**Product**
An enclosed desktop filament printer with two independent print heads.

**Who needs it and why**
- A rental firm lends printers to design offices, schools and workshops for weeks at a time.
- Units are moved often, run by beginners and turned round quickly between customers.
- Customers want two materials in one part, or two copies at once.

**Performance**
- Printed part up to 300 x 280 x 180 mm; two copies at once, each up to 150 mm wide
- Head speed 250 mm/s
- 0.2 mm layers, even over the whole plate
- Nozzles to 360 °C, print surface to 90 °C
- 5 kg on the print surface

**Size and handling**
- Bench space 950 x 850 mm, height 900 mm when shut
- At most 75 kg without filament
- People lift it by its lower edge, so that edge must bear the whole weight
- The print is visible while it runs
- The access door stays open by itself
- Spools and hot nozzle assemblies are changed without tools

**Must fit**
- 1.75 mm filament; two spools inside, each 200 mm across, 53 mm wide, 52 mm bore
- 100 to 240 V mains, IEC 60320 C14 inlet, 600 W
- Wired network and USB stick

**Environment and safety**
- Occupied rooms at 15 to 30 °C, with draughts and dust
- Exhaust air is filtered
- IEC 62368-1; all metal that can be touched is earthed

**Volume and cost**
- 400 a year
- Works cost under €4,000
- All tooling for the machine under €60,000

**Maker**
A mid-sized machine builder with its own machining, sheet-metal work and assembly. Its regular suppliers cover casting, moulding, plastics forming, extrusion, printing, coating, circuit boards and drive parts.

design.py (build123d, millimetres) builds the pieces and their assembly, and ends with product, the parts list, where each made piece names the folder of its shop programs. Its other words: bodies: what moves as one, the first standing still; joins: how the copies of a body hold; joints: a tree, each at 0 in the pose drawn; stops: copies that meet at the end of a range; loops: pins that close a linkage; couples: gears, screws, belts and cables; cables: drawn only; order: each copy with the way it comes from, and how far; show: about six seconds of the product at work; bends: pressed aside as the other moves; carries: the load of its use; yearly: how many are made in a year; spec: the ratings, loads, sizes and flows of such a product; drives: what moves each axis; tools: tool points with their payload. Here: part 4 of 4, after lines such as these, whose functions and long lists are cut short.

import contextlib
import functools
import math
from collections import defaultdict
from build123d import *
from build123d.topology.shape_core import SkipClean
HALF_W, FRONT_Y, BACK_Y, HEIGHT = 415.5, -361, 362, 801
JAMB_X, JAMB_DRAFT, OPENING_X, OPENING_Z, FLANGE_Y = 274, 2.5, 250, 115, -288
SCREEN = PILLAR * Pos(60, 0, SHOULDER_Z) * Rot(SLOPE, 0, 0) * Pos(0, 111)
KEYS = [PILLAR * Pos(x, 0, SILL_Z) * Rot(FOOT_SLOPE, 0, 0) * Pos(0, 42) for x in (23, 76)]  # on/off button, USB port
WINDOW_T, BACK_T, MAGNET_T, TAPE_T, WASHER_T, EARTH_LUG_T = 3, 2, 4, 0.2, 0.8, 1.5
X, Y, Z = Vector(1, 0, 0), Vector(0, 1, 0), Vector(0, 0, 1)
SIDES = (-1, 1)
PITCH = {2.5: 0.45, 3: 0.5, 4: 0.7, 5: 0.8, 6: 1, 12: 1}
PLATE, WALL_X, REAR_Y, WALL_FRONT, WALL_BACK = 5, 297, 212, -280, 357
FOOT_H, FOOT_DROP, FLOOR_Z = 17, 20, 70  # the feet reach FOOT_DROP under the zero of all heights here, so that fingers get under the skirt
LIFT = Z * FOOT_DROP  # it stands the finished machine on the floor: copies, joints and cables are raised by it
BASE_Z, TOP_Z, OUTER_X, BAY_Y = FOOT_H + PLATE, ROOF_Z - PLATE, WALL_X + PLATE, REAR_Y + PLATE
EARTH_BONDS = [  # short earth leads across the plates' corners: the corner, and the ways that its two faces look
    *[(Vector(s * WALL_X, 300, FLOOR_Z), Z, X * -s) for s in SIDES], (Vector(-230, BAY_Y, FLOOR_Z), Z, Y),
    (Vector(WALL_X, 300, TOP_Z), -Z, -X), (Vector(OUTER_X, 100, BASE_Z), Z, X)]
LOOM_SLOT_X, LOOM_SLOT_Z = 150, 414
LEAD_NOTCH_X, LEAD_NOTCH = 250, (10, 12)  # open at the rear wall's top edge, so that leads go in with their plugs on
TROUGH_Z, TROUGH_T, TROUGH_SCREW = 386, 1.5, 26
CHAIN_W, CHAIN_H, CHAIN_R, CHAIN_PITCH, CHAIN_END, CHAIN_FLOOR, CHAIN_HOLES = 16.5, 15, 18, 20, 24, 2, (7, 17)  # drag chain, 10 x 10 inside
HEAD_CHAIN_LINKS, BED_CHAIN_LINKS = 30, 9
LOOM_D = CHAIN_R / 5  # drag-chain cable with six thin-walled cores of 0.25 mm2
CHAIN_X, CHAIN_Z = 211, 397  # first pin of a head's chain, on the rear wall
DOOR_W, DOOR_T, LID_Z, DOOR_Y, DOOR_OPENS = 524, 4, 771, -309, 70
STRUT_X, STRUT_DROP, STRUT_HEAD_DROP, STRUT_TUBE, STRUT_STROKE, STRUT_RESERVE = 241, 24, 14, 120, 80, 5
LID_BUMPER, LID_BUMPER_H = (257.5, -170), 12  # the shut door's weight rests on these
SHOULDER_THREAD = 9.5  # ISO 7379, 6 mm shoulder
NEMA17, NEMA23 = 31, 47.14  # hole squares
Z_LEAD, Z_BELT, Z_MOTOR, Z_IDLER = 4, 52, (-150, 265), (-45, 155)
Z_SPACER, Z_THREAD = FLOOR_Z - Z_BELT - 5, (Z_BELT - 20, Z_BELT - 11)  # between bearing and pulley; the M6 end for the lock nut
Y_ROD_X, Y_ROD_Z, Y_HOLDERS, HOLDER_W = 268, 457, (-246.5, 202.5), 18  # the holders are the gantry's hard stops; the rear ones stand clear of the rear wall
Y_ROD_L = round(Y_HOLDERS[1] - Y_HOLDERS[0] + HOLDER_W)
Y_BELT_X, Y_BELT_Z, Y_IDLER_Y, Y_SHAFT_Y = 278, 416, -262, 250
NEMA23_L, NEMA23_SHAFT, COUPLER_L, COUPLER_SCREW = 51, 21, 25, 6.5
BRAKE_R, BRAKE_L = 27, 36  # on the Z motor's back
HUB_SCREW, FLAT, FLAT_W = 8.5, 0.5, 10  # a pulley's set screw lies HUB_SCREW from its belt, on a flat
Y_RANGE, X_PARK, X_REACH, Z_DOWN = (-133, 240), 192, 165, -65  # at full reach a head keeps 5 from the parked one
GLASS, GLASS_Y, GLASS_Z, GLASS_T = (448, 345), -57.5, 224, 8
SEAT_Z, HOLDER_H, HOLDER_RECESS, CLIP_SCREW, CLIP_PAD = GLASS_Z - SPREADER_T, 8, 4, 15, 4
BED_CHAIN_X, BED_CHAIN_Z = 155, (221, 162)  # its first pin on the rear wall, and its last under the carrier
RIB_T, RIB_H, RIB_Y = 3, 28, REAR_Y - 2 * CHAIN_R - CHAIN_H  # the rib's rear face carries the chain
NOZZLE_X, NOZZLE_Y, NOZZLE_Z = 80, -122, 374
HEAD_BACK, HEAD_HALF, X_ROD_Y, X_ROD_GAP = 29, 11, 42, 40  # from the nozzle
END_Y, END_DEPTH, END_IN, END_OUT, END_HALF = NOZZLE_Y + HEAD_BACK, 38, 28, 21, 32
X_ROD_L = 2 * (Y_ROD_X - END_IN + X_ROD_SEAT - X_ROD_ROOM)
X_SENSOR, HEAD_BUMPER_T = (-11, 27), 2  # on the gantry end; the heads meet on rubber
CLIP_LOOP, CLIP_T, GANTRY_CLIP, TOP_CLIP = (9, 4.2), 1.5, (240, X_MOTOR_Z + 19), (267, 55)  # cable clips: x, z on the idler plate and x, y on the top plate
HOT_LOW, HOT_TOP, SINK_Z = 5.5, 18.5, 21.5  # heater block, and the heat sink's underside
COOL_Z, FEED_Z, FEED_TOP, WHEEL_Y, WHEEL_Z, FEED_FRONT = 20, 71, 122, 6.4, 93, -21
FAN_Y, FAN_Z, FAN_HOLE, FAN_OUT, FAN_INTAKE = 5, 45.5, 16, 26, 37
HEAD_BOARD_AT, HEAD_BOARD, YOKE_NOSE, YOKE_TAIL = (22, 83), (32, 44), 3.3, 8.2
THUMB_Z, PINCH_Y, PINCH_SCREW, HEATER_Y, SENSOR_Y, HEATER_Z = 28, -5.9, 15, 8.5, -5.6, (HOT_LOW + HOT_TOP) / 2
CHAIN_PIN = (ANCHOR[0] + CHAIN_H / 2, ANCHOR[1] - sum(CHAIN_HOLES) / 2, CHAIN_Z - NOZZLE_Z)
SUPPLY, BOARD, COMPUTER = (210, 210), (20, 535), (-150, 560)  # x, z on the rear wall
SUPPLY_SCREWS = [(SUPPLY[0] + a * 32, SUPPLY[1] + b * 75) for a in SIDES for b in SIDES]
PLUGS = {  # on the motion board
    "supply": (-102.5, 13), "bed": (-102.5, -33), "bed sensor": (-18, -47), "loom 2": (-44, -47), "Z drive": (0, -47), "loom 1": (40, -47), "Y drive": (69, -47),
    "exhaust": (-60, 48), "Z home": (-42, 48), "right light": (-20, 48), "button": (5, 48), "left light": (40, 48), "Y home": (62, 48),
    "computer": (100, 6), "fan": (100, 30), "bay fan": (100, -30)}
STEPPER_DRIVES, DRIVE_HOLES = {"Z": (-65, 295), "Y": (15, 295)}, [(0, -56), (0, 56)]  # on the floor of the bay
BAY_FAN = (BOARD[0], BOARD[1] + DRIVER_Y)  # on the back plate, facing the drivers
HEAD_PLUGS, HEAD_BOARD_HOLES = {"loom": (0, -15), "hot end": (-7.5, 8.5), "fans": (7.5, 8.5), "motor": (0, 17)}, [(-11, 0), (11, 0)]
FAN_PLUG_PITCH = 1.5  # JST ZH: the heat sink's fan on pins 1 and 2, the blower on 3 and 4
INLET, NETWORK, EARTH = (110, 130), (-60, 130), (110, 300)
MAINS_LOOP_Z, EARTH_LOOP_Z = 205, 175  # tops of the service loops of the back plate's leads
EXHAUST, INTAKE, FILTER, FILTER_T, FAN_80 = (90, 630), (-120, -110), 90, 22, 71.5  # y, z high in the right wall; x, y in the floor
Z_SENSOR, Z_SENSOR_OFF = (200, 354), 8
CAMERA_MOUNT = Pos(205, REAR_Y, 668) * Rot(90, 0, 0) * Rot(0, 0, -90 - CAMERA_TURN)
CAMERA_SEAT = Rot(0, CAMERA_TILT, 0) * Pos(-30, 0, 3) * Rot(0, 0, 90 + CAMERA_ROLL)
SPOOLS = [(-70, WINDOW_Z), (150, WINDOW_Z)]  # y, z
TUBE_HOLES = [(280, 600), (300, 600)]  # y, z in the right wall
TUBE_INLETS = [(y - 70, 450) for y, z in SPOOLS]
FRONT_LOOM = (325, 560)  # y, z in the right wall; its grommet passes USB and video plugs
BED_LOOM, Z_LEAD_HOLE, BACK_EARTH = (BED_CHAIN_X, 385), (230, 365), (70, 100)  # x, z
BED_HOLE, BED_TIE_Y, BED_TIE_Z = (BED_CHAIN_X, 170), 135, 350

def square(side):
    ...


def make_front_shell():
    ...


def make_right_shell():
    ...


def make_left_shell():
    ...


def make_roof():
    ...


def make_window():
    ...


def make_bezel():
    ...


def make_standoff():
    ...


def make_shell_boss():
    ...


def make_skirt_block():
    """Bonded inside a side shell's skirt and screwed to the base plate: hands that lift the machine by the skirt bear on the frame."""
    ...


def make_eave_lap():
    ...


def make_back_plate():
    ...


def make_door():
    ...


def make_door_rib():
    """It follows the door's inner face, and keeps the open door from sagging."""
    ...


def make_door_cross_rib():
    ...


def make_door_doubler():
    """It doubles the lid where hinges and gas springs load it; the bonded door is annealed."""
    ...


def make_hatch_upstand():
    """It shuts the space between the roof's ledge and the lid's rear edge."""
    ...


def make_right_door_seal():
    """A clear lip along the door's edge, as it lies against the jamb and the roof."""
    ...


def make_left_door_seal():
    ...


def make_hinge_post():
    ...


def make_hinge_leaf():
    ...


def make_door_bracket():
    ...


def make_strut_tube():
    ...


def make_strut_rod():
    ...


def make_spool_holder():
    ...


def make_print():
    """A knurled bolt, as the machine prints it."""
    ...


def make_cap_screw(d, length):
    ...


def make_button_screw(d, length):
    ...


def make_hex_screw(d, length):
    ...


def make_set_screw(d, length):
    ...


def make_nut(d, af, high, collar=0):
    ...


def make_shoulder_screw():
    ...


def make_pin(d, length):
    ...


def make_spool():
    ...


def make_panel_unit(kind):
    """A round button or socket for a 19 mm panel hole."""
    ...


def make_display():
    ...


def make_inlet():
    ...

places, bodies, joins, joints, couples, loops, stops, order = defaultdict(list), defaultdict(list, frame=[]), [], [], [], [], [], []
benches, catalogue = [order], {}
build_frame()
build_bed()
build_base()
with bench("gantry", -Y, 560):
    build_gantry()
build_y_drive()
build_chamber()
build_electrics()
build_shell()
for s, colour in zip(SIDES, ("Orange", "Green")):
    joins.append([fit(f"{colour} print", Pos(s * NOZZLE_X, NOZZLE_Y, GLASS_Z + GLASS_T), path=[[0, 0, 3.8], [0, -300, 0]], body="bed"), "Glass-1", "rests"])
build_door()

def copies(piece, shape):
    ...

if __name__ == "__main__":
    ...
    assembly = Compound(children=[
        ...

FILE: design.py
        *copies("Spool holder", make_spool_holder()),  # Spool holder
        *copies("Standoff", make_standoff()),  # Standoff
        *copies("Left shell", make_left_shell()),  # Left shell
        *copies("Right shell", make_right_shell()),  # Right shell
        *copies("Shell boss", make_shell_boss()),  # Shell boss
        *copies("Skirt block", make_skirt_block()),  # Skirt block
        *copies("Eave lap", make_eave_lap()),  # Eave lap
        *copies("Front shell", make_front_shell()),  # Front shell
        *copies("Bezel", make_bezel()),  # Bezel
        *copies("Touchscreen", make_display()),  # Touchscreen
        *copies("On button", make_panel_unit("button")),  # On button
        *copies("Panel nut", make_nut(19, 22, 3)),  # Panel nut
        *copies("USB port", make_panel_unit("usb")),  # USB port
        *copies("Bumper", make_pin(10, FLANGE_Y - DOOR_Y - DOOR_T)),  # Bumper
        *copies("Roof", make_roof()),  # Roof
        *copies("Lid bumper", make_pin(10, LID_BUMPER_H)),  # Lid bumper
        *copies("Back plate", make_back_plate()),  # Back plate
        *copies("Mains inlet", make_inlet()),  # Mains inlet
        *copies("Network socket", make_panel_unit("network")),  # Network socket
        *copies("Spool", make_spool()),  # Spool
        *copies("Window", make_window()),  # Window
        *copies("Magnet", make_pin(10, MAGNET_T)),  # Magnet
        *copies("Orange print", make_print()),  # Orange print
        *copies("Green print", make_print()),  # Green print
        *copies("Hinge post", make_hinge_post()),  # Hinge post
        *copies("Hinge leaf", make_hinge_leaf()),  # Hinge leaf
        *copies("Hinge pin", make_pin(6, 40)),  # Hinge pin
        *copies("Gas spring tube", make_strut_tube()),  # Gas spring tube
        *copies("Gas spring rod", make_strut_rod()),  # Gas spring rod
        *copies("Door bracket", make_door_bracket()),  # Door bracket
        *copies("Shoulder screw", make_shoulder_screw()),  # Shoulder screw
        *copies("Door", make_door()),  # Door
        *copies("Door rib", make_door_rib()),  # Door rib
        *copies("Door cross rib", make_door_cross_rib()),  # Door cross rib
        *copies("Door doubler", make_door_doubler()),  # Door doubler
        *copies("Left door seal", make_left_door_seal()),  # Left door seal
        *copies("Right door seal", make_right_door_seal()),  # Right door seal
        *copies("Hatch upstand", make_hatch_upstand()),  # Hatch upstand
        *copies("Cap screw M5x16", make_cap_screw(5, 16)),  # Cap screw M5x16
        *copies("Cap screw M4x16", make_cap_screw(4, 16)),  # Cap screw M4x16
        *copies("Cap screw M4x14", make_cap_screw(4, 14)),  # Cap screw M4x14
        *copies("Hex screw M5x40", make_hex_screw(5, 40)),  # Hex screw M5x40
        *copies("Button screw M3x8", make_button_screw(3, 8)),  # Button screw M3x8
        *copies("Cap screw M4x12", make_cap_screw(4, 12)),  # Cap screw M4x12
        *copies("Set screw M3x5", make_set_screw(3, 5)),  # Set screw M3x5
        *copies("Cap screw M4x10", make_cap_screw(4, 10)),  # Cap screw M4x10
        *copies("Cap screw M5x30", make_cap_screw(5, 30)),  # Cap screw M5x30
        *copies("Lock nut M5", make_nut(5, 8, 4.7, 1.5)),  # Lock nut M5
        *copies("Cap screw M3x16", make_cap_screw(3, 16)),  # Cap screw M3x16
        *copies("Cap screw M3x20", make_cap_screw(3, 20)),  # Cap screw M3x20
        *copies("Button screw M3x6", make_button_screw(3, 6)),  # Button screw M3x6
        *copies("Set screw M3x3", make_set_screw(3, 3)),  # Set screw M3x3
        *copies("Cap screw M3x10", make_cap_screw(3, 10)),  # Cap screw M3x10
        *copies("Set screw M2.5x4", make_set_screw(2.5, 4)),  # Set screw M2.5x4
        *copies("Cap screw M4x20", make_cap_screw(4, 20)),  # Cap screw M4x20
        *copies("Set screw M3x6", make_set_screw(3, 6)),  # Set screw M3x6
        *copies("Cap screw M3x8", make_cap_screw(3, 8)),  # Cap screw M3x8
        *copies("Cap screw M3x12", make_cap_screw(3, 12)),  # Cap screw M3x12
        *copies("Set screw M4x6", make_set_screw(4, 6)),  # Set screw M4x6
        *copies("Cap screw M5x40", make_cap_screw(5, 40)),  # Cap screw M5x40
        *copies("Cap screw M5x45", make_cap_screw(5, 45)),  # Cap screw M5x45
        *copies("Set screw M4x8", make_set_screw(4, 8)),  # Set screw M4x8
        *copies("Set screw M3x4", make_set_screw(3, 4)),  # Set screw M3x4
        *copies("Cap screw M4x8", make_cap_screw(4, 8)),  # Cap screw M4x8
        *copies("Button screw M4x6", make_button_screw(4, 6)),  # Button screw M4x6
        *copies("Cap screw M4x30", make_cap_screw(4, 30)),  # Cap screw M4x30
        *copies("Button screw M3x20", make_button_screw(3, 20)),  # Button screw M3x20
        *copies("Nut M5", make_nut(5, 8, 4.7)),  # Nut M5
        *copies("Button screw M4x8", make_button_screw(4, 8)),  # Button screw M4x8
        *copies("Button screw M4x10", make_button_screw(4, 10)),  # Button screw M4x10
        *copies("Cap screw M3x6", make_cap_screw(3, 6)),  # Cap screw M3x6
        *copies("Cap screw M2.5x8", make_cap_screw(2.5, 8)),  # Cap screw M2.5x8
        *copies("Cap screw M6x20", make_cap_screw(6, 20)),  # Cap screw M6x20
        *copies("Button screw M4x12", make_button_screw(4, 12)),  # Button screw M4x12
        *copies("Button screw M3x10", make_button_screw(3, 10)),  # Button screw M3x10
        *copies("Nut M3", make_nut(3, 5.5, 2.4)),  # Nut M3
        *copies("Nut M4", make_nut(4, 7, 3.2)),  # Nut M4
        *copies("Cap screw M5x20", make_cap_screw(5, 20)),  # Cap screw M5x20
        *copies("Lock nut M6", make_nut(6, 10, 5.2, 1.8)),  # Lock nut M6
        *copies("Cap screw M3x25", make_cap_screw(3, 25)),  # Cap screw M3x25
        *copies("Cap screw M4x35", make_cap_screw(4, 35)),  # Cap screw M4x35
        *copies("Button screw M4x16", make_button_screw(4, 16)),  # Button screw M4x16
    ])


# ---------------------------------------------------------------- the product
def made(name, material, finish, folder=None, **more):
    return {name: {"folder": folder or name.lower().replace(" ", "_"), "material": material, "finish": finish, **more}}


def bought(name, sold_as, material, finish, grams, **more):
    return {name: {"bought": sold_as, "material": material, "finish": finish, "grams": grams, **more}}


def thread(d, start, end, male=False, pitch=None):
    return {"male": male, "d": d, "pitch": pitch or PITCH[d], "from": list(start), "to": list(end)}


def course(stations):
    """stations: a point on the frame, (body, point) or (body, point, way). Each comes back with its body and the way that the cable runs there."""
    on = [(s[0], Vector(s[1]), *s[2:]) if isinstance(s, tuple) and isinstance(s[0], str) else ("frame", Vector(s)) for s in stations]
    runs = [(b[1] - a[1]).normalized() for a, b in zip(on, on[1:])]
    ways = [runs[0], *((u + v).normalized() for u, v in zip(runs, runs[1:])), runs[-1]]
    return [(*station, way)[:3] for station, way in zip(on, ways)]


def cable(d, finish, *stations, shift=(0, 0, 0)):
    return {"d": d, "finish": finish, "through": [[body, list(point + shift + LIFT), list(way)] for body, point, way in course(stations)]}


def leads(d, apart, *stations, colours=("red plastic", "black plastic")):
    """Both wires of a fan, heater or sensor, side by side along apart."""
    return [cable(d, colour, *stations, shift=apart * (s * 0.8 * d)) for s, colour in zip(SIDES, colours)]

def plug(name):
    """The first two stations of a cable that leaves the motion board."""
    x, z = BOARD[0] - PLUGS[name][0], BOARD[1] + PLUGS[name][1]
    return (x, BAY_Y + 10, z), (x, BAY_Y + 34, z)


def terminal(name, pole):
    """The same for a screw terminal, which takes its wires from the board's edge."""
    x, z = BOARD[0] - PLUGS[name][0] + 6.2, BOARD[1] + PLUGS[name][1] + pole * 4.76
    return (x, BAY_Y + 16, z), (x + 18, BAY_Y + 17, z)


def on_drive(axis, dy):
    """The last two stations of a cable that ends in a stepper drive's terminal strip."""
    x, y = STEPPER_DRIVES[axis]
    return (x + 31, y + dy, FLOOR_Z + 45), (x + 31, y + dy, FLOOR_Z + 20)


def notch(s, dx, dz):
    """Through a notch at the top of the rear wall, from the bay into the chamber."""
    return [("frame", (s * (LEAD_NOTCH_X + dx), y, TOP_Z + dz), -Y) for y in (BAY_Y + 8, REAR_Y - 3)]


def head_chain(s):
    """It lies on its side: along the rear and side troughs, then self-supporting along the gantry. The far corner takes 592 of its 600."""
    head, out, r = f"head {1 + (s > 0)}", X * s, CHAIN_R
    side, back = WALL_X - TROUGH_T - CHAIN_H / 2, REAR_Y - TROUGH_T - CHAIN_H / 2
    x, y = NOZZLE_X + CHAIN_PIN[0], NOZZLE_Y + CHAIN_PIN[1]
    front = (2 * side - CHAIN_X - x + back + y - 3 * (2 - math.pi / 2) * r - HEAD_CHAIN_LINKS * CHAIN_PITCH) / 2
    return [(body, (s * a, b, CHAIN_Z), way) for body, a, b, way in (
        ("frame", CHAIN_X, back, out), ("frame", side - r, back, out), ("frame", side, back - r, -Y), ("gantry", side, front + r, -Y),
        ("gantry", side - r, front, -out), (head, x + r, front, -out), (head, x, front + r, Y), (head, x, y, Y))]


def bed_chain():
    """It hangs from the rear wall through the carrier's notch, and turns up under the carrier."""
    back, front, r = REAR_Y - CHAIN_H / 2, RIB_Y + CHAIN_H / 2, CHAIN_R
    turn = (sum(BED_CHAIN_Z) + math.pi * r - BED_CHAIN_LINKS * CHAIN_PITCH) / 2
    return [(body, (BED_CHAIN_X, y, z), way) for body, y, z, way in (
        ("frame", back, BED_CHAIN_Z[0], -Z), ("frame", back, turn, -Z), ("frame", back - r, turn - r, -Y), ("frame", front, turn, Z), ("bed", front, BED_CHAIN_Z[1], Z))]


def head_cables(s):
    n, tube_y, (inlet_y, inlet_z), spool = 1 + (s > 0), TUBE_HOLES[s > 0][0], TUBE_INLETS[s > 0], SPOOLS[s > 0]
    inlet = lambda up: (OUTER_X + STRUT_DROP, inlet_y, inlet_z + up)
    head = lambda x, y, z: (f"head {n}", (s * (NOZZLE_X + x), NOZZLE_Y + y, NOZZLE_Z + z))
    gantry = lambda x, y, z: ("gantry", (s * x, y, z))
    board = HEAD_BACK + 34
    socket = lambda name, pins=0: [head(HEAD_BOARD_AT[0] - s * HEAD_PLUGS[name][0] + pins, board + out, HEAD_BOARD_AT[1] + HEAD_PLUGS[name][1]) for out in (0, 16)]
    loom = [*plug(f"loom {n}"), (BOARD[0] + s * 68, 258, 455), (s * 118, 236, 428), (s * 139, 227, 416), (s * LOOM_SLOT_X, 214, LOOM_SLOT_Z), (s * 158, 205, 409), (s * 170, 203, 400),
            ("frame", (s * (CHAIN_X - CHAIN_END), 203, CHAIN_Z), X * s), *head_chain(s), (*head(CHAIN_PIN[0], CHAIN_PIN[1] + CHAIN_END - 2, CHAIN_PIN[2]), Y),
            head(54, 63, 24), head(44, 66, 27), head(31, 66, 34), head(23, 66, 47), head(HEAD_BOARD_AT[0], 66, HEAD_BOARD_AT[1] - HEAD_BOARD[1] / 2)]
    top, clip = (s * (TOP_CLIP[0] - CLIP_LOOP[0]), TOP_Z - CLIP_LOOP[1]), (GANTRY_CLIP[0] + CLIP_LOOP[0], END_Y + END_DEPTH + PLATE + CLIP_LOOP[1])
    fork = gantry(*clip, GANTRY_CLIP[1] - 7)
    hot_end = [head(10, board + 21, 72), head(6, 74, 48), head(6, 62, 28), head(10, 46, 18)]
    fans = [head(38, board + 22, 66), head(36, board + 10, 48)]

    def fan_leads(pins, apart, *way):
        """Each wire leaves its own pin of the fans' plug; then both run side by side along apart."""
        return [cable(1.1, colour, *socket("fans", s * FAN_PLUG_PITCH * (2.5 - pin)), *[(body, Vector(spot) + apart * (a * 0.9)) for body, spot in (*fans, *way)])
                for pin, a, colour in zip(pins, SIDES, ("red plastic", "black plastic"))]

    return [
        cable(CHAIN_H, "black plastic", *head_chain(s)),
        *[cable(LOOM_D, colour, *loom, shift=Vector(1.7, 1.7, 1.7) * a) for a, colour in zip(SIDES, ("blue plastic", "green plastic"))],
        cable(5, "black plastic", *plug(f"loom {n}"), (s * 90, 285, 560), (s * 235, 255, 700), *notch(s, -2, -3.5), (top[0], 150, top[1]),
              *[("frame", (top[0], TOP_CLIP[1] + dy, top[1]), -Y) for dy in (7, -7)], (top[0], 0, 706), gantry(254, -100, 648), gantry(251, -92, 596),
              (*gantry(*clip, GANTRY_CLIP[1] + 10), -Z), fork),  # to X motor and sensor; 300 hang free between its two clips
        cable(3, "black plastic", fork, gantry(255, -46, 517), gantry(270, -50, 505), gantry(288, -68, 496), gantry(294, -88, 492), gantry(294, -104, 488), gantry(288, -120, 482),
              gantry(275, -127, 483), gantry(Y_ROD_X, -127, 493)),
        cable(3, "black plastic", fork, gantry(254, -46, 513), gantry(268, -51, 500), gantry(278, -60, 494), gantry(274, -66, 493), gantry(Y_ROD_X + X_SENSOR[0] + 8.5, END_Y + X_SENSOR[1], 493)),
        cable(3, "black plastic", *socket("motor"), head(38, board + 10, 121), head(43, 55, 127.5), head(44, 30, 127.5), head(44, -10, 121), head(44, -27, 107), head(44, -25, 95), head(44, -18.6, 93)),
        *leads(1.6, Z, *socket("hot end", -2.5), *hot_end, head(13.5, 30, HEATER_Z), head(13.8, 16, HEATER_Z), head(13, 10.5, HEATER_Z), head(10, HEATER_Y, HEATER_Z), colours=["red fibreglass"] * 2),
        *leads(1, Z, *socket("hot end", 2.5), *hot_end, head(12.5, 26, 17), head(12.5, 6, 17), head(13, -2, 14), head(11, SENSOR_Y, HEATER_Z), head(7.5, SENSOR_Y, HEATER_Z), colours=["white fibreglass"] * 2),
        *fan_leads((3, 4), -X, head(38, 54, 41), head(38, 28, 41)),
        *fan_leads((1, 2), Z, head(24, 56, 40), head(24.2, 30, 39.5), head(24.2, 19, 39.5), head(23.5, 12, 41), head(18.5, 9, 42.5)),
        cable(4, "white PTFE", inlet(5), inlet(30), (334, inlet_y + 28, 540), (352, tube_y - 120, 585), (360, tube_y - 55, 596), (346, tube_y - 16, 600), (312, tube_y, 600), (WALL_X, tube_y, 600),
              (270, tube_y, 606), (150, tube_y + 10, 670), (s * 24 + 60, 293, 690), (s * 24 + 17, 275, 693), (s * 24, 235, 694), (s * 24, REAR_Y, 694), (s * 24, 190, 694), (s * 32, 90, 704), (s * 70, -50, 712),
              (s * 125, -140, 690), gantry(150, -165, 640), head(35, -22, 215), head(6, -4, 168), head(0, 0, 145), head(0, 0, FEED_TOP + 2)),  # 600 are free in the chamber, and the far corner takes 570
        cable(1.75, FILAMENT[s > 0], (OUTER_X + 26, spool[0] - 88, spool[1] + 14), inlet(-22), inlet(-6), inlet(5)),  # the filament runs on through the tube
        cable(1.75, FILAMENT[s > 0], head(0, 0, FEED_TOP + 2), head(0, 0, WHEEL_Z), head(0, 0, 2)),
    ]


ALU, SHEET, STEEL, STAINLESS = "aluminium 6061-T6", "aluminium 5052-H32", "steel DC01", "stainless steel 304"
FRAME_BLUE = "#3a56a8 paint"
FILAMENT = ("#d9861c plastic", "#4aa832 plastic")
TO_FRONT = [(200, 328, 565), (280, *FRONT_LOOM), (OUTER_X + 6, *FRONT_LOOM), (324, 300, 562), (322, 100, 566)]  # the way into the right pillar
BED_WAY = [*[(BED_CHAIN_X, y, z) for y, z in ((250, 398), (228, 386), (214, BED_LOOM[1]), (205, 381), (203, 369), (206, BED_TIE_Z), (205, 300))], *bed_chain(),
           *[("bed", (BED_CHAIN_X, y, z)) for y, z in ((BED_HOLE[1], 186), (BED_HOLE[1], 198), (158, 207), (BED_TIE_Y + 6, 200), (BED_TIE_Y - 6, 200), (116, 209), (102, SEAT_Z - 1))]]
pieces = {
    **made("Front shell", "ABS", "white plastic"), **made("Left shell", "ABS", "white plastic"), **made("Right shell", "ABS", "white plastic"),
    **made("Roof", "ABS", "white plastic"), **made("Door", "acrylic", "clear"), **made("Door rib", "acrylic", "clear"), **made("Door cross rib", "acrylic", "clear"),
    **made("Door doubler", "acrylic", "clear"), **made("Hatch upstand", "acrylic", "clear"), **made("Window", "acrylic", "#161616 plastic"),
    **made("Shell boss", "ABS", "white plastic"), **made("Skirt block", "ABS", "white plastic"), **made("Eave lap", "ABS", "white plastic"),
    **made("Camera bracket", SHEET, "aluminium"), **made("Chain anchor", SHEET, "aluminium"), **made("Wiper bracket", STAINLESS, "stainless steel"),
    **made("Bezel", "acrylic", "black plastic"), **made("Back plate", SHEET, "white paint"), **made("Standoff", ALU, "aluminium"),
    **made("Hinge post", ALU, "aluminium"), **made("Hinge leaf", ALU, "aluminium"), **made("Strut bracket", STEEL, "zinc steel"), **made("Door bracket", STEEL, "zinc steel"), **made("Lug", STEEL, "zinc steel"),
    **made("Base plate", SHEET, "aluminium"), **made("Base guard", SHEET, "aluminium"), **made("Floor plate", SHEET, "aluminium"), **made("Top plate", SHEET, "aluminium"),
    **made("Left wall", SHEET, FRAME_BLUE), **made("Right wall", SHEET, FRAME_BLUE), **made("Rear wall", SHEET, FRAME_BLUE),
    **made("Joint block", ALU, "aluminium"), **made("Side trough", SHEET, "aluminium"), **made("Rear trough", SHEET, "aluminium"),
    **made("Filter frame", SHEET, "aluminium"), **made("Fan plate", SHEET, "aluminium"), **made("Spool holder", "acetal (POM)", "black plastic"),
    **made("Bearing housing", ALU, "aluminium"), **made("Screw top block", ALU, "aluminium"), **made("Rod holder", ALU, "aluminium"),
    **made("Cross shaft", "hardened shaft steel", "steel"), **made("Motor bracket", STEEL, "zinc steel"), **made("Gantry end", ALU, "aluminium"),
    **made("Motor plate", SHEET, "aluminium"), **made("Idler plate", SHEET, "aluminium"), **made("Y belt clamp", SHEET, "aluminium"),
    **made("Carrier", SHEET, "aluminium"), **made("Carrier skirt", SHEET, "aluminium"), **made("Carrier rib", SHEET, "aluminium"), **made("Glass holder", ALU, "aluminium"),
    **made("Glass clip", STAINLESS, "stainless steel"), **made("Levelling knob", ALU, "aluminium"), **made("Bed spring", "spring steel", "steel"),
    **made("Heat spreader", SHEET, "black anodised aluminium"), **made("Wiper arm", STAINLESS, "stainless steel"),
    **made("Wiper blade", "silicone", "light grey rubber"), **made("Wiper clamp", STAINLESS, "stainless steel"),
    **made("Left carriage", ALU, "aluminium"), **made("Right carriage", ALU, "aluminium"), **made("X belt clamp", SHEET, "aluminium"),
    **made("Left feed block", ALU, "aluminium"), **made("Right feed block", ALU, "aluminium"), **made("Feed wheel", "stainless steel 303", "stainless steel"),
    **made("Pinch yoke", ALU, "aluminium"), **made("Pinch spring", "spring steel", "steel"),
    **made("Pinch plate", SHEET, "aluminium", threads=[thread(12, (0, 0, 0), (0, 0, 5))]),
    **made("Pinch knob", "stainless steel 303", "stainless steel", threads=[thread(12, (0, 0, 0), (0, 0, 5), male=True)]),
    **made("Cooling block", ALU, "aluminium", threads=[thread(4, (0, 2 * FAN_Y - HEAD_BACK, THUMB_Z), (0, -3, THUMB_Z))]),
    **made("Thumb screw", "stainless steel 303", "stainless steel", threads=[thread(4, (0, 0, 0), (0, 0, 16), male=True)]),
    **made("Heater block", "copper", "nickel", threads=[thread(6, (0, 0, HOT_LOW), (0, 0, HOT_TOP))]),  # aluminium would soften at 360 C
    **made("Heat break", "stainless steel 303", "stainless steel", threads=[thread(6, (0, 0, 12.5), (0, 0, HOT_TOP), male=True)]),
    **made("Fan housing", ALU, "aluminium"), **made("Fan duct", "PA12", "black plastic"),
    **made("Head board", "FR4", "green"), **made("Motion board", "FR4", "green"),
    **catalogue,
    "Nut M3": {"bought": "ISO4032 M3"}, "Nut M4": {"bought": "ISO4032 M4"}, "Nut M5": {"bought": "ISO4032 M5"}, "Washer M4": {"bought": "ISO7089 M4"},
    "Lock nut M5": {"bought": "ISO7040 M5"}, "Lock nut M6": {"bought": "ISO7040 M6"}, "Dowel": {"bought": "ISO2338 3x10"},
    "Hinge pin": {"bought": "ISO2338 6x40"}, "Pinch pin": {"bought": "ISO2338 3x10"}, "Magnet": {"bought": f"MAGNET 10x{MAGNET_T}"},
    **{f"Bearing {size} {ring}": {"bought": f"BEARING {size}"} for size in (623, 626, 698) for ring in ("inner", "outer")},
    **bought("Shoulder screw", "shoulder screw ISO 7379, 6 x 10, M5", "steel", "blackened steel", 6, threads=[thread(5, (0, 0, 0), (0, 0, -SHOULDER_THREAD), male=True)]),
    **bought("Panel nut", "panel nut M19x1", "brass", "nickel", 3, threads=[thread(19, (0, 0, 0), (0, 0, 3), pitch=1)]),
    **bought("Foot", f"rubber levelling foot 30 x {FOOT_H + FOOT_DROP} with M6 stud", "steel", "black rubber", 39, threads=[thread(6, (0, 0, FOOT_H), (0, 0, FOOT_H + 12), male=True)]),
    **bought("Gusset", "die-cast corner bracket 40 x 40", "aluminium", "aluminium", 38),
    **bought("Grommet 9", "grommet 9 x 5", "rubber EPDM", "black rubber", 1), **bought("Grommet 14", "grommet 14 x 5", "rubber EPDM", "black rubber", 2),
    **bought("Grommet 28", "grommet 28 x 5", "rubber EPDM", "black rubber", 4), **bought("Clip pad", "self-adhesive pad 8 x 1, 200 C", "silicone", "clear", 0.1),
    **bought("Bumper", "self-adhesive bumper 10 x 17", "silicone", "clear", 2), **bought("Lid bumper", "self-adhesive bumper 10 x 12", "silicone", "clear", 1),
    **{k: v for hand in ("Left", "Right") for k, v in bought(f"{hand} door seal", "self-adhesive lip seal for 4 mm panes, cut to 1090", "silicone", "clear", 10).items()},
    **{k: v for name, links in (("Head", HEAD_CHAIN_LINKS), ("Bed", BED_CHAIN_LINKS)) for end in ("fixed", "moving") for k, v in bought(
        f"{name} chain {end} end", f"drag chain 10 x 10, R{CHAIN_R}, {links} links, with end brackets", "PA6-GF30", "black plastic", 4.5).items()},
    **bought("Cable clip", "P-clip for 5 mm cable", "PA6", "black plastic", 0.5), **bought("Head bumper", "self-adhesive bumper 10 x 2", "silicone", "black rubber", 0.2),
    **bought("Spacer 4x12", "spacer 4.2 x 8 x 12", "steel", "zinc steel", 3.4), **bought("Spacer 6x13", "spacer 6.1 x 9 x 13", "steel", "zinc steel", 3.5),
    **bought("Coupler", "rigid shaft coupler 20 x 25, bores 6.35 and 8", "aluminium", "aluminium", 18,
             threads=[thread(4, (10, 0, a * COUPLER_SCREW), (d / 2, 0, a * COUPLER_SCREW)) for a, d in zip(SIDES, (6.35, 8))]),
    **{k: v for length in (8, 14, 23) for k, v in bought(f"Spacer 5x{length}", f"spacer 5.2 x 10 x {length}", "aluminium", "aluminium", length / 6).items()},
    **bought("Board support", "self-adhesive board support 16 x 16 x 8", "PA6", "white plastic", 0.6),
    **bought("Earth lug", "earth ring lug M4 with toothed lock washer", "copper", "nickel", 1),
    **bought("Spacer 3x4", "spacer 3.2 x 5 x 4", "PA6", "white plastic", 0.1), **bought("Spacer 3x8", "spacer 3.2 x 7 x 8", "PA6", "black plastic", 0.3),
    **bought("Cable tie", "self-adhesive tie mount 19 x 19 with cable tie", "PA6", "black plastic", 0.8),
    **{k: v for d, length in ((3, 8), (2.5, 8), (2.5, 15)) for k, v in bought(
        f"Pillar M{d}x{length}", f"hexagon pillar M{d} x {length}, male and female", "brass", "brass", length / 6,
        threads=[thread(d, (0, 0, 0), (0, 0, -4.5), male=True), thread(d, (0, 0, length), (0, 0, length - 6))]).items()},
    **{k: v for kind, sold_as, grams in (("X", "stepper motor NEMA 17 x 34, shaft 5 x 24, 1.8 deg, 0.3 N m, 1.3 A", 220), ("Feed", "stepper motor NEMA 17 x 38, 1.8 deg, 0.4 N m, 1.5 A", 280))
       for k, v in {**bought(f"{kind} motor", sold_as, "steel", "#4a4c52 paint", 0.8 * grams, threads=[thread(3, (a, b, 0), (a, b, -5)) for a, b in square(NEMA17)]),
                    **bought(f"{kind} rotor", sold_as, "steel", "steel", 0.2 * grams)}.items()},
    **bought("NEMA 23 motor", "stepper motor NEMA 23 x 51, double shaft 6.35, 1.8 deg, 0.9 N m, 2 A", "steel", "#4a4c52 paint", 520),
    **bought("NEMA 23 rotor", "stepper motor NEMA 23 x 51, double shaft 6.35, 1.8 deg, 0.9 N m, 2 A", "steel", "steel", 130),
    **{k: v for name, finish, grams in (("Z motor", "#4a4c52 paint", 820), ("Z rotor", "steel", 130)) for k, v in bought(
        name, "stepper motor NEMA 23 x 51, shaft 6.35, 1.8 deg, 0.9 N m, 2 A, with spring-applied brake 1 N m, 24 V 5 W", "steel", finish, grams).items()},
    **{k: v for teeth, bore in ((20, 6.35), (26, 5), (26, 8), (40, 6)) for k, v in bought(
        f"Pulley {teeth}T bore {bore}", f"GT2 timing pulley, {teeth} teeth, bore {bore}", "aluminium", "aluminium", teeth / 3,
        threads=[thread(3, (8, 0, HUB_SCREW), (bore / 2, 0, HUB_SCREW))]).items()},
    **bought("Idler", "GT2 idler pulley 16 with ball bearings", "aluminium", "aluminium", 4), **bought("Idler sleeve", "GT2 idler pulley 16 with ball bearings", "steel", "steel", 3),
    **{k: v for name, length, grams in (("X belt", "cut to 1072", 9), ("Y belt", "cut to 1076", 9), ("Z belt", "endless 1760", 14))
       for k, v in bought(name, f"GT2 timing belt, 6 wide, glass cord, {length}", "rubber CR", "black rubber", grams).items()},
    **bought("Ball screw", "ball screw 10 x 4 with flange nut", "steel", "steel", 170, threads=[thread(6, (0, 0, Z_THREAD[0]), (0, 0, Z_THREAD[1] + 1), male=True)]),
    **bought("Ball nut", "ball screw 10 x 4 with flange nut", "steel", "blackened steel", 150),
    **bought("X rod", f"hardened ground shaft 10 h6 x {X_ROD_L}", "steel", "chrome", 315), **bought("Y rod", f"hardened ground shaft 12 h6 x {Y_ROD_L}", "steel", "chrome", 420),
    **bought("X bushing", "linear ball bushing LM10LUU", "steel", "steel", 62), **bought("Y bushing", "flanged linear ball bushing LMK12LUU", "steel", "steel", 110),
    **bought("Gas spring tube", f"gas spring 6/15, stroke {STRUT_STROKE}, 100 N", "steel", "black paint", 60), **bought("Gas spring rod", f"gas spring 6/15, stroke {STRUT_STROKE}, 100 N", "steel", "chrome", 35),
    **bought("Glass", "tempered glass 448 x 345 x 8", "glass", "clear", 3090),
    **bought("Heater mat", "silicone heater mat 24 V 400 W with thermistor and 130 C thermal fuse", "silicone", "#20242c rubber", 220),
    **bought("Nozzle", "brass nozzle M6, bore 0.35", "brass", "brass", 2.5, threads=[thread(6, (0, 0, 5), (0, 0, 12.5), male=True)]),
    **bought("Heater cartridge", "heater cartridge 6 x 20, 24 V 40 W, glass-fibre leads 450 C", "stainless steel", "stainless steel", 4),
    **bought("Nozzle sensor", "PT100 temperature sensor 3 x 15, glass-fibre leads 450 C", "stainless steel", "stainless steel", 1),
    **bought("Liner", "PTFE tube 4 x 2, 29 long, one end coned", "PTFE", "white plastic", 0.6),
    **bought("Coupling", "push-in coupling M5 for 4 mm tube", "brass", "nickel", 4, threads=[thread(5, (0, 0, 0), (0, 0, -4.5), male=True)]),
    **bought("Fan 40", "fan 40 x 10, 24 V 1.2 W", "PBT-GF30", "black plastic", 14), **bought("Blower", "blower fan 50 x 15, 24 V 2 W", "PBT-GF30", "#26262a plastic", 24),
    **bought("Exhaust fan", "fan 80 x 25, 24 V 3 W", "PBT-GF30", "black plastic", 80), **bought("Bay fan", "fan 80 x 25, 24 V 3 W", "PBT-GF30", "black plastic", 80),
    **bought("Driver module", "stepper driver module DRV8825 with heat sink, in socket strips, 24 V 2.2 A", "FR4", "green plastic", 5),
    **bought("Stepper drive", "stepper drive 118 x 75 x 34, 20-50 V, 4.2 A, step and direction inputs", "aluminium", "black paint", 230),
    **bought("Exhaust filter", "HEPA and carbon filter cartridge 90 x 90 x 22", "PP", "white plastic", 60), **bought("Intake filter", "dust filter cartridge 90 x 90 x 22", "PP", "white plastic", 25),
    **bought("Home sensor", "flat inductive proximity sensor 8 x 25, 24 V NPN, 3 mm on any metal", "PBT-GF30", "black plastic", 4),
    **bought("Light strip", "RGB LED strip 24 V 4 W, 360 long", "PC", "#40e8ff plastic", 12), **bought("Camera", "USB camera module 5 V, 100 deg lens", "ABS", "black plastic", 18),
    **bought("Power supply", "enclosed power supply 88-264 V AC to 24 V 25 A, 600 W, with fan", "aluminium", "aluminium", 1500,
             threads=[thread(4, (x - SUPPLY[0], z - SUPPLY[1], 0), (x - SUPPLY[0], z - SUPPLY[1], 6)) for x, z in SUPPLY_SCREWS]),
    **bought("Computer", "single-board computer 85 x 56, 5 V 6 W, with 32 GB card", "FR4", "green plastic", 45),
    **bought("Touchscreen", "7 inch capacitive touchscreen module 5 V 3 W", "glass", "#0b0b0d plastic", 230),
    **bought("Mains inlet", "IEC C14 mains inlet 250 V 10 A with two-pole switch and 8 A fuse", "PA6-GF30 V0", "black plastic", 40),
    **{k: v for name, sold_as, finish in (("On button", "latching illuminated push button 19 mm, plastic, 24 V 2 A", "#30343a plastic"), ("USB port", "panel USB socket 19 mm", "#30343a paint"),
                                          ("Network socket", "panel RJ45 socket 19 mm", "black plastic"))
       for k, v in bought(name, sold_as, "PA6-GF30" if name == "On button" else "aluminium", finish, 16, threads=[thread(19, (0, 0, 0), (0, 0, -12), male=True, pitch=1)]).items()},
    **bought("Orange print", "the machine's own print, a knurled bolt", "PLA", FILAMENT[0], 130, prop=True),
    **bought("Green print", "the machine's own print, a knurled bolt", "PLA", FILAMENT[1], 130, prop=True),
    **bought("Spool", "spool of 1.75 mm filament, 200 x 53", "PS", "dark grey plastic", 950, prop=True),
}

# Rails: mains 88-264 V from the fused inlet through its two-pole switch to the supply.
#   24 V 25 A, supply to motion board J1. Always on, 5 A fuse: 5 V converter, bay and computer fans, lights, and the hot ends' heat-sink fans and blowers.
#   24 V switched by relay K1, 30 A: bed heater 16.7 A on a 25 A fuse; two hot ends 1.7 A each and all six motors on a 10 A fuse.
#     The Z motor's brake, 0.2 A, hangs on the Z drive's supply, and grips whenever K1 opens.
#     K1's coil runs through the front button and a switch of the controller, so either cuts every drive and heater, also past a shorted heater switch.
#     The controller heats the bed at full power only while the hot ends are off, and at 75% after that: the supply gives 21 A at most.
#   5 V 3 A, converter on the motion board: controller, computer, and through the computer the screen, camera and USB port.
# X1, X2 (1.3 A), E1 and E2 (1.5 A): modules A1 to A4 (DRV8825, 1/32 step) with heat sinks, in the bay fan's air. Y and Z (2 A): a 4.2 A drive each.
# Each head's two looms carry its feed motor, heater, PT100 and fans; a hanging lead carries each X motor and X home sensor.
# The screen has two leads from the computer: video, and USB for its supply and touch.
# The bed's chain carries heater and thermistor; Y and Z home sensors, lights, fans and the on/off button have their own leads.
# Each lead to the back plate has a service loop: the plate stands 120 off while they are plugged or pulled, and the earth leads go taut last.
cables = [
    *head_cables(-1), *head_cables(1),
    *[cable(2.8, colour, (INLET[0], BACK_Y - 28, INLET[1] - 12), (INLET[0], 322, INLET[1] - 10), (INLET[0], 312, 136), (116, 311 + dx / 2, MAINS_LOOP_Z - 24), (146, 306 + dx / 2, MAINS_LOOP_Z),
            (178, 300 + dx / 2, MAINS_LOOP_Z - 24), (183, 298, 128), (183, 282, 109), (183, 262, 108), (183, BAY_Y + 25, 108), shift=X * dx)
      for dx, colour in ((-8, "brown plastic"), (0, "blue plastic"), (8, "green plastic"))],
    cable(2.8, "green plastic", (INLET[0] + 8, BACK_Y - 28, INLET[1] - 18), (INLET[0] + 8, 316, 104), (126, 282, 114), (130, 268, EARTH_LOOP_Z - 18), (132, 250, EARTH_LOOP_Z),
          (134, 232, EARTH_LOOP_Z - 18), (136, 236, 110), (134, 262, 92), (EARTH[0] + 16, EARTH[1] - 10, 84), (EARTH[0] + 10.5, EARTH[1], FLOOR_Z + 2.5)),
    cable(2.8, "green plastic", (EARTH[0] + 10.5, EARTH[1], FLOOR_Z + 2.5), (EARTH[0] + 6, EARTH[1] - 6, 88), (90, 266, 102), (76, 260, EARTH_LOOP_Z - 24), (74, 284, EARTH_LOOP_Z),
          (76, 308, EARTH_LOOP_Z - 24), (BACK_EARTH[0] + 14, 332, BACK_EARTH[1] + 6), (BACK_EARTH[0] + 10.5, BACK_Y - BACK_T - 2.5, BACK_EARTH[1])),
    *[cable(4.5, colour, (x, BAY_Y + 25, 108), (x, 275, 108), (x, 298, 140), (x - 20, 298, 380), (x - 40, 266, 505), (x - 68, 240, 546 + 4 * pole), *reversed(terminal("supply", pole)))
      for x, pole, colour in ((232, -1, "red plastic"), (242, 1, "black plastic"))],
    cable(5, "black plastic", *plug("Z drive"), (12, 292, 468), (0, 308, 400), (-30, 320, 170), *on_drive("Z", 25)),
    cable(5, "black plastic", *plug("Y drive"), (-45, 292, 468), (-36, 318, 400), (40, 322, 170), *on_drive("Y", 25)),
    cable(4, "black plastic", *reversed(on_drive("Z", -25)), (-60, 268, 132), (-100, 265, 120), (Z_MOTOR[0] + 32, Z_MOTOR[1], FLOOR_Z + 47)),
    cable(3, "black plastic", *reversed(on_drive("Z", -10)), (-60, 284, 127), (-98, 270, 140), (Z_MOTOR[0] + BRAKE_R - 0.2, Z_MOTOR[1], FLOOR_Z + 70)),  # to its brake
    cable(4, "black plastic", *reversed(on_drive("Y", -25)), (20, 290, 300), (-18, 304, 392), (-21, 298, 414), (-21, Y_SHAFT_Y + 32, Y_BELT_Z)),
    cable(CHAIN_H, "black plastic", *bed_chain()),
    *[cable(2.8, "green plastic", ("frame", corner + out * 24.5 + up * 2.5, -out), ("frame", corner + up * 19.5 + out * 2.5, up)) for corner, up, out in EARTH_BONDS],
    *[cable(2.8, colour, *start, (158 + dx, 256, 462), *[(body, point + X * dx, way) for body, point, way in course(BED_WAY)])
      for start, colour, dx in ((terminal("bed", 1), "red silicone", 3.1), (terminal("bed", -1), "black silicone", 0), (plug("bed sensor"), "white silicone", -3.1))],
    cable(3, "black plastic", *plug("Z home"), (130, 275, 520), (215, 270, 420), (228, 244, 372), (Z_LEAD_HOLE[0], 225, Z_LEAD_HOLE[1]), (Z_LEAD_HOLE[0], 208, Z_LEAD_HOLE[1]), (224, 200, 374), (208, 200, 376), (Z_SENSOR[0], 200.5, Z_SENSOR[1] + 8.5)),
    cable(3, "black plastic", *plug("Y home"), (-220, 250, 690), *notch(-1, 0, -9), (-262, 202, 690), (-279, 206, 560), (-279, 207, Y_ROD_Z + 21)),
    *[cable(3, "black plastic", *plug(f"{side} light"), (s * 225, 250, 700), *notch(s, 3, -2.5), (s * 272, 200, 714), (s * 289, 190, TOP_Z - 1.5)) for s, side in zip(SIDES, ("left", "right"))],
    *leads(1.3, Z, *plug("exhaust"), (140, 300, 580), *[Vector(spot) - Z * 6 for spot in TO_FRONT[:4]], (318, 180, 580), (315, EXHAUST[0] + 40, EXHAUST[1] - 25)),
    *leads(1.3, Z - X, *plug("bay fan"), (-82, 278, 482), (-82, 296, 426), (-70, 316, 410), (-54, 334, 426), (-40, 342, 476), (BAY_FAN[0] - 40, 345, BAY_FAN[1] - 25)),
    cable(4, "black plastic", *plug("computer"), (-110, 280, 560), (-162, 280, 579), *[(COMPUTER[0] - 24.5, y, COMPUTER[1] + 19) for y in (260, BAY_Y + 18)]),  # onto its pin header
    *leads(1.1, Z, *plug("fan"), (-105, 254, 570), (COMPUTER[0] + 20, 249, 570)),
    cable(3, "black plastic", (COMPUTER[0] - 19, 234, COMPUTER[1] - 54), (-169, 240, 480), (-120, 290, 500), (100, 285, 660), (240, 245, 702), *notch(1, 0, -9), (244, 196, 704),
          *[(CAMERA_MOUNT * CAMERA_SEAT * Pos(0, y, 8)).position for y in (34, 15)]),
    cable(5, "grey plastic", (COMPUTER[0] + 18, 234, COMPUTER[1] - 54), (-132, 250, 470), (-125, 285, 350), (-95, 238, 200), (-78, 242, 165), (NETWORK[0] - 2, 275, 146), (NETWORK[0], 315, 133), (NETWORK[0], BACK_Y - 24, NETWORK[1])),
    cable(5, "black plastic", (COMPUTER[0] + 29, 230, COMPUTER[1] + 4), (-100, 238, 580), (-80, 310, 610), *TO_FRONT, (322, -200, 630), (SCREEN * Pos(0, 0, -35)).position, (SCREEN * Pos(0, 0, -13)).position, shift=Z * 3),
    *[cable(3, "black plastic", *start, *TO_FRONT, (313 + 8 * k, -150, 570), (315 + 12 * k, -245, 450), (318 + 12 * k, -250, 140), (key * Pos(0, 0, -45)).position + Y * 12 + X * 6 * (1 - k),
            (key * Pos(0, 0, -24)).position, shift=(0, 3.2 * k - 1.6, -2))
      for k, (key, start) in enumerate(zip(KEYS, (plug("button"), ((COMPUTER[0] - 1, 240, COMPUTER[1] - 52), (-150, 245, 490), (-90, 312, 540)))))],
    cable(3, "black plastic", (COMPUTER[0] - 1, 231, COMPUTER[1] - 54), (-151, 233, 478), (-146, 262, 468), (-122, 312, 530), (-70, 322, 622), *[Vector(spot) + Z * 7.5 for spot in TO_FRONT], (316, -200, 648),
          *[(SCREEN * Pos(-8, 22, -depth)).position for depth in (35, 13)]),  # the screen's USB lead
]

product = {
    "name": "Enclosed filament printer with two independent heads",
    "yearly": 400,
    "pieces": pieces,
    "bodies": dict(bodies),
    "joins": joins,
    "joints": joints,
    "loops": loops,
    "couples": couples,
    # X and Y end at their home sensors and at the controller's limits
    "stops": [*stops, {"joint": "bed", "at": Z_DOWN, "between": ["Ball nut-3", "Bearing housing-3"]},
              {"joint": "door", "at": 0, "between": ["Door rib-1", "Lid bumper-1"]}, {"joint": "door", "at": DOOR_OPENS, "between": ["Hinge leaf-1", "Hinge post-1"]}],
    "drives": [  # two thirds of the holding torque while running, under half for the bed; 52 mm of belt a turn, or 2 mm of bed; without power the Z motor's brake holds the bed
        {"joint": "gantry", "by": ["NEMA 23 motor-1", "NEMA 23 rotor-1"], "rated": 70, "peak": 105, "speed": 250},
        {"joint": "head 1", "by": ["X motor-1", "X rotor-1"], "rated": 24, "peak": 36, "speed": 250},
        {"joint": "head 2", "by": ["X motor-2", "X rotor-2"], "rated": 24, "peak": 36, "speed": 250},
        {"joint": "bed", "by": ["Z motor-1", "Z rotor-1"], "rated": 1000, "peak": 2200, "speed": 15},
        *[{"joint": f"feed {n}", "by": [f"Feed motor-{n}", f"Feed rotor-{n}"], "rated": 0.27, "peak": 0.4, "speed": 400} for n in (1, 2)]],
    "tools": [*[{"on": f"Nozzle-{1 + (s > 0)}", "at": [s * NOZZLE_X, NOZZLE_Y, NOZZLE_Z + FOOT_DROP], "payload_kg": 0} for s in SIDES],
              {"on": "Glass-1", "at": [0, GLASS_Y, GLASS_Z + GLASS_T + FOOT_DROP], "payload_kg": 5}],
    "bends": [[f"Wiper blade-{n}", f"Nozzle-{n}"] for n in (1, 2)],
    "carries": [{"on": ["Glass-1"], "newtons": 50}],
    "cables": cables,
    "order": order,
    "show": [
        {"move": {"bed": 3.5}, "seconds": 0.5},
        {"move": {"head 1": 18, "head 2": 18, "gantry": 18, "feed 1": 90, "feed 2": -90}, "seconds": 0.5},
        {"move": {"head 1": -18, "head 2": -18, "gantry": -18, "feed 1": 220, "feed 2": -220}, "seconds": 0.6},
        {"move": {"bed": -60, "head 1": 0, "head 2": 0, "gantry": 0}, "seconds": 0.8},
        {"move": {"head 1": -110, "head 2": 110, "gantry": -130, "feed 1": 500, "feed 2": -500}, "seconds": 1},
        {"move": {"head 1": 150, "gantry": 200}, "seconds": 1.3},
        {"move": {"head 1": -110, "door": DOOR_OPENS}, "seconds": 1.3},
        {"move": {"head 1": 0, "head 2": 0, "gantry": 0, "bed": 0, "door": 0}, "seconds": 1.3}],
    "spec": {"size": [2 * HALF_W, BACK_Y - FRONT_Y, HEIGHT + FOOT_DROP], "grams": 62000, "volts": 230, "watts": 600,
             "flows": [{"of": "air", "bar": 0.001, "bore": 3, "in": [s * (NOZZLE_X + 37.5), NOZZLE_Y + FAN_Y - s * 13.5, NOZZLE_Z + COOL_Z + 4 + FOOT_DROP],
                        "out": [s * (NOZZLE_X + 23), NOZZLE_Y + FAN_Y, NOZZLE_Z + 8.4 + FOOT_DROP]} for s in SIDES],  # from each blower through its duct
             "hot": {"Heater block-1": 360, "Heater block-2": 360, "Heater cartridge-1": 400, "Heater cartridge-2": 400, "Heater mat-1": 90}},
}
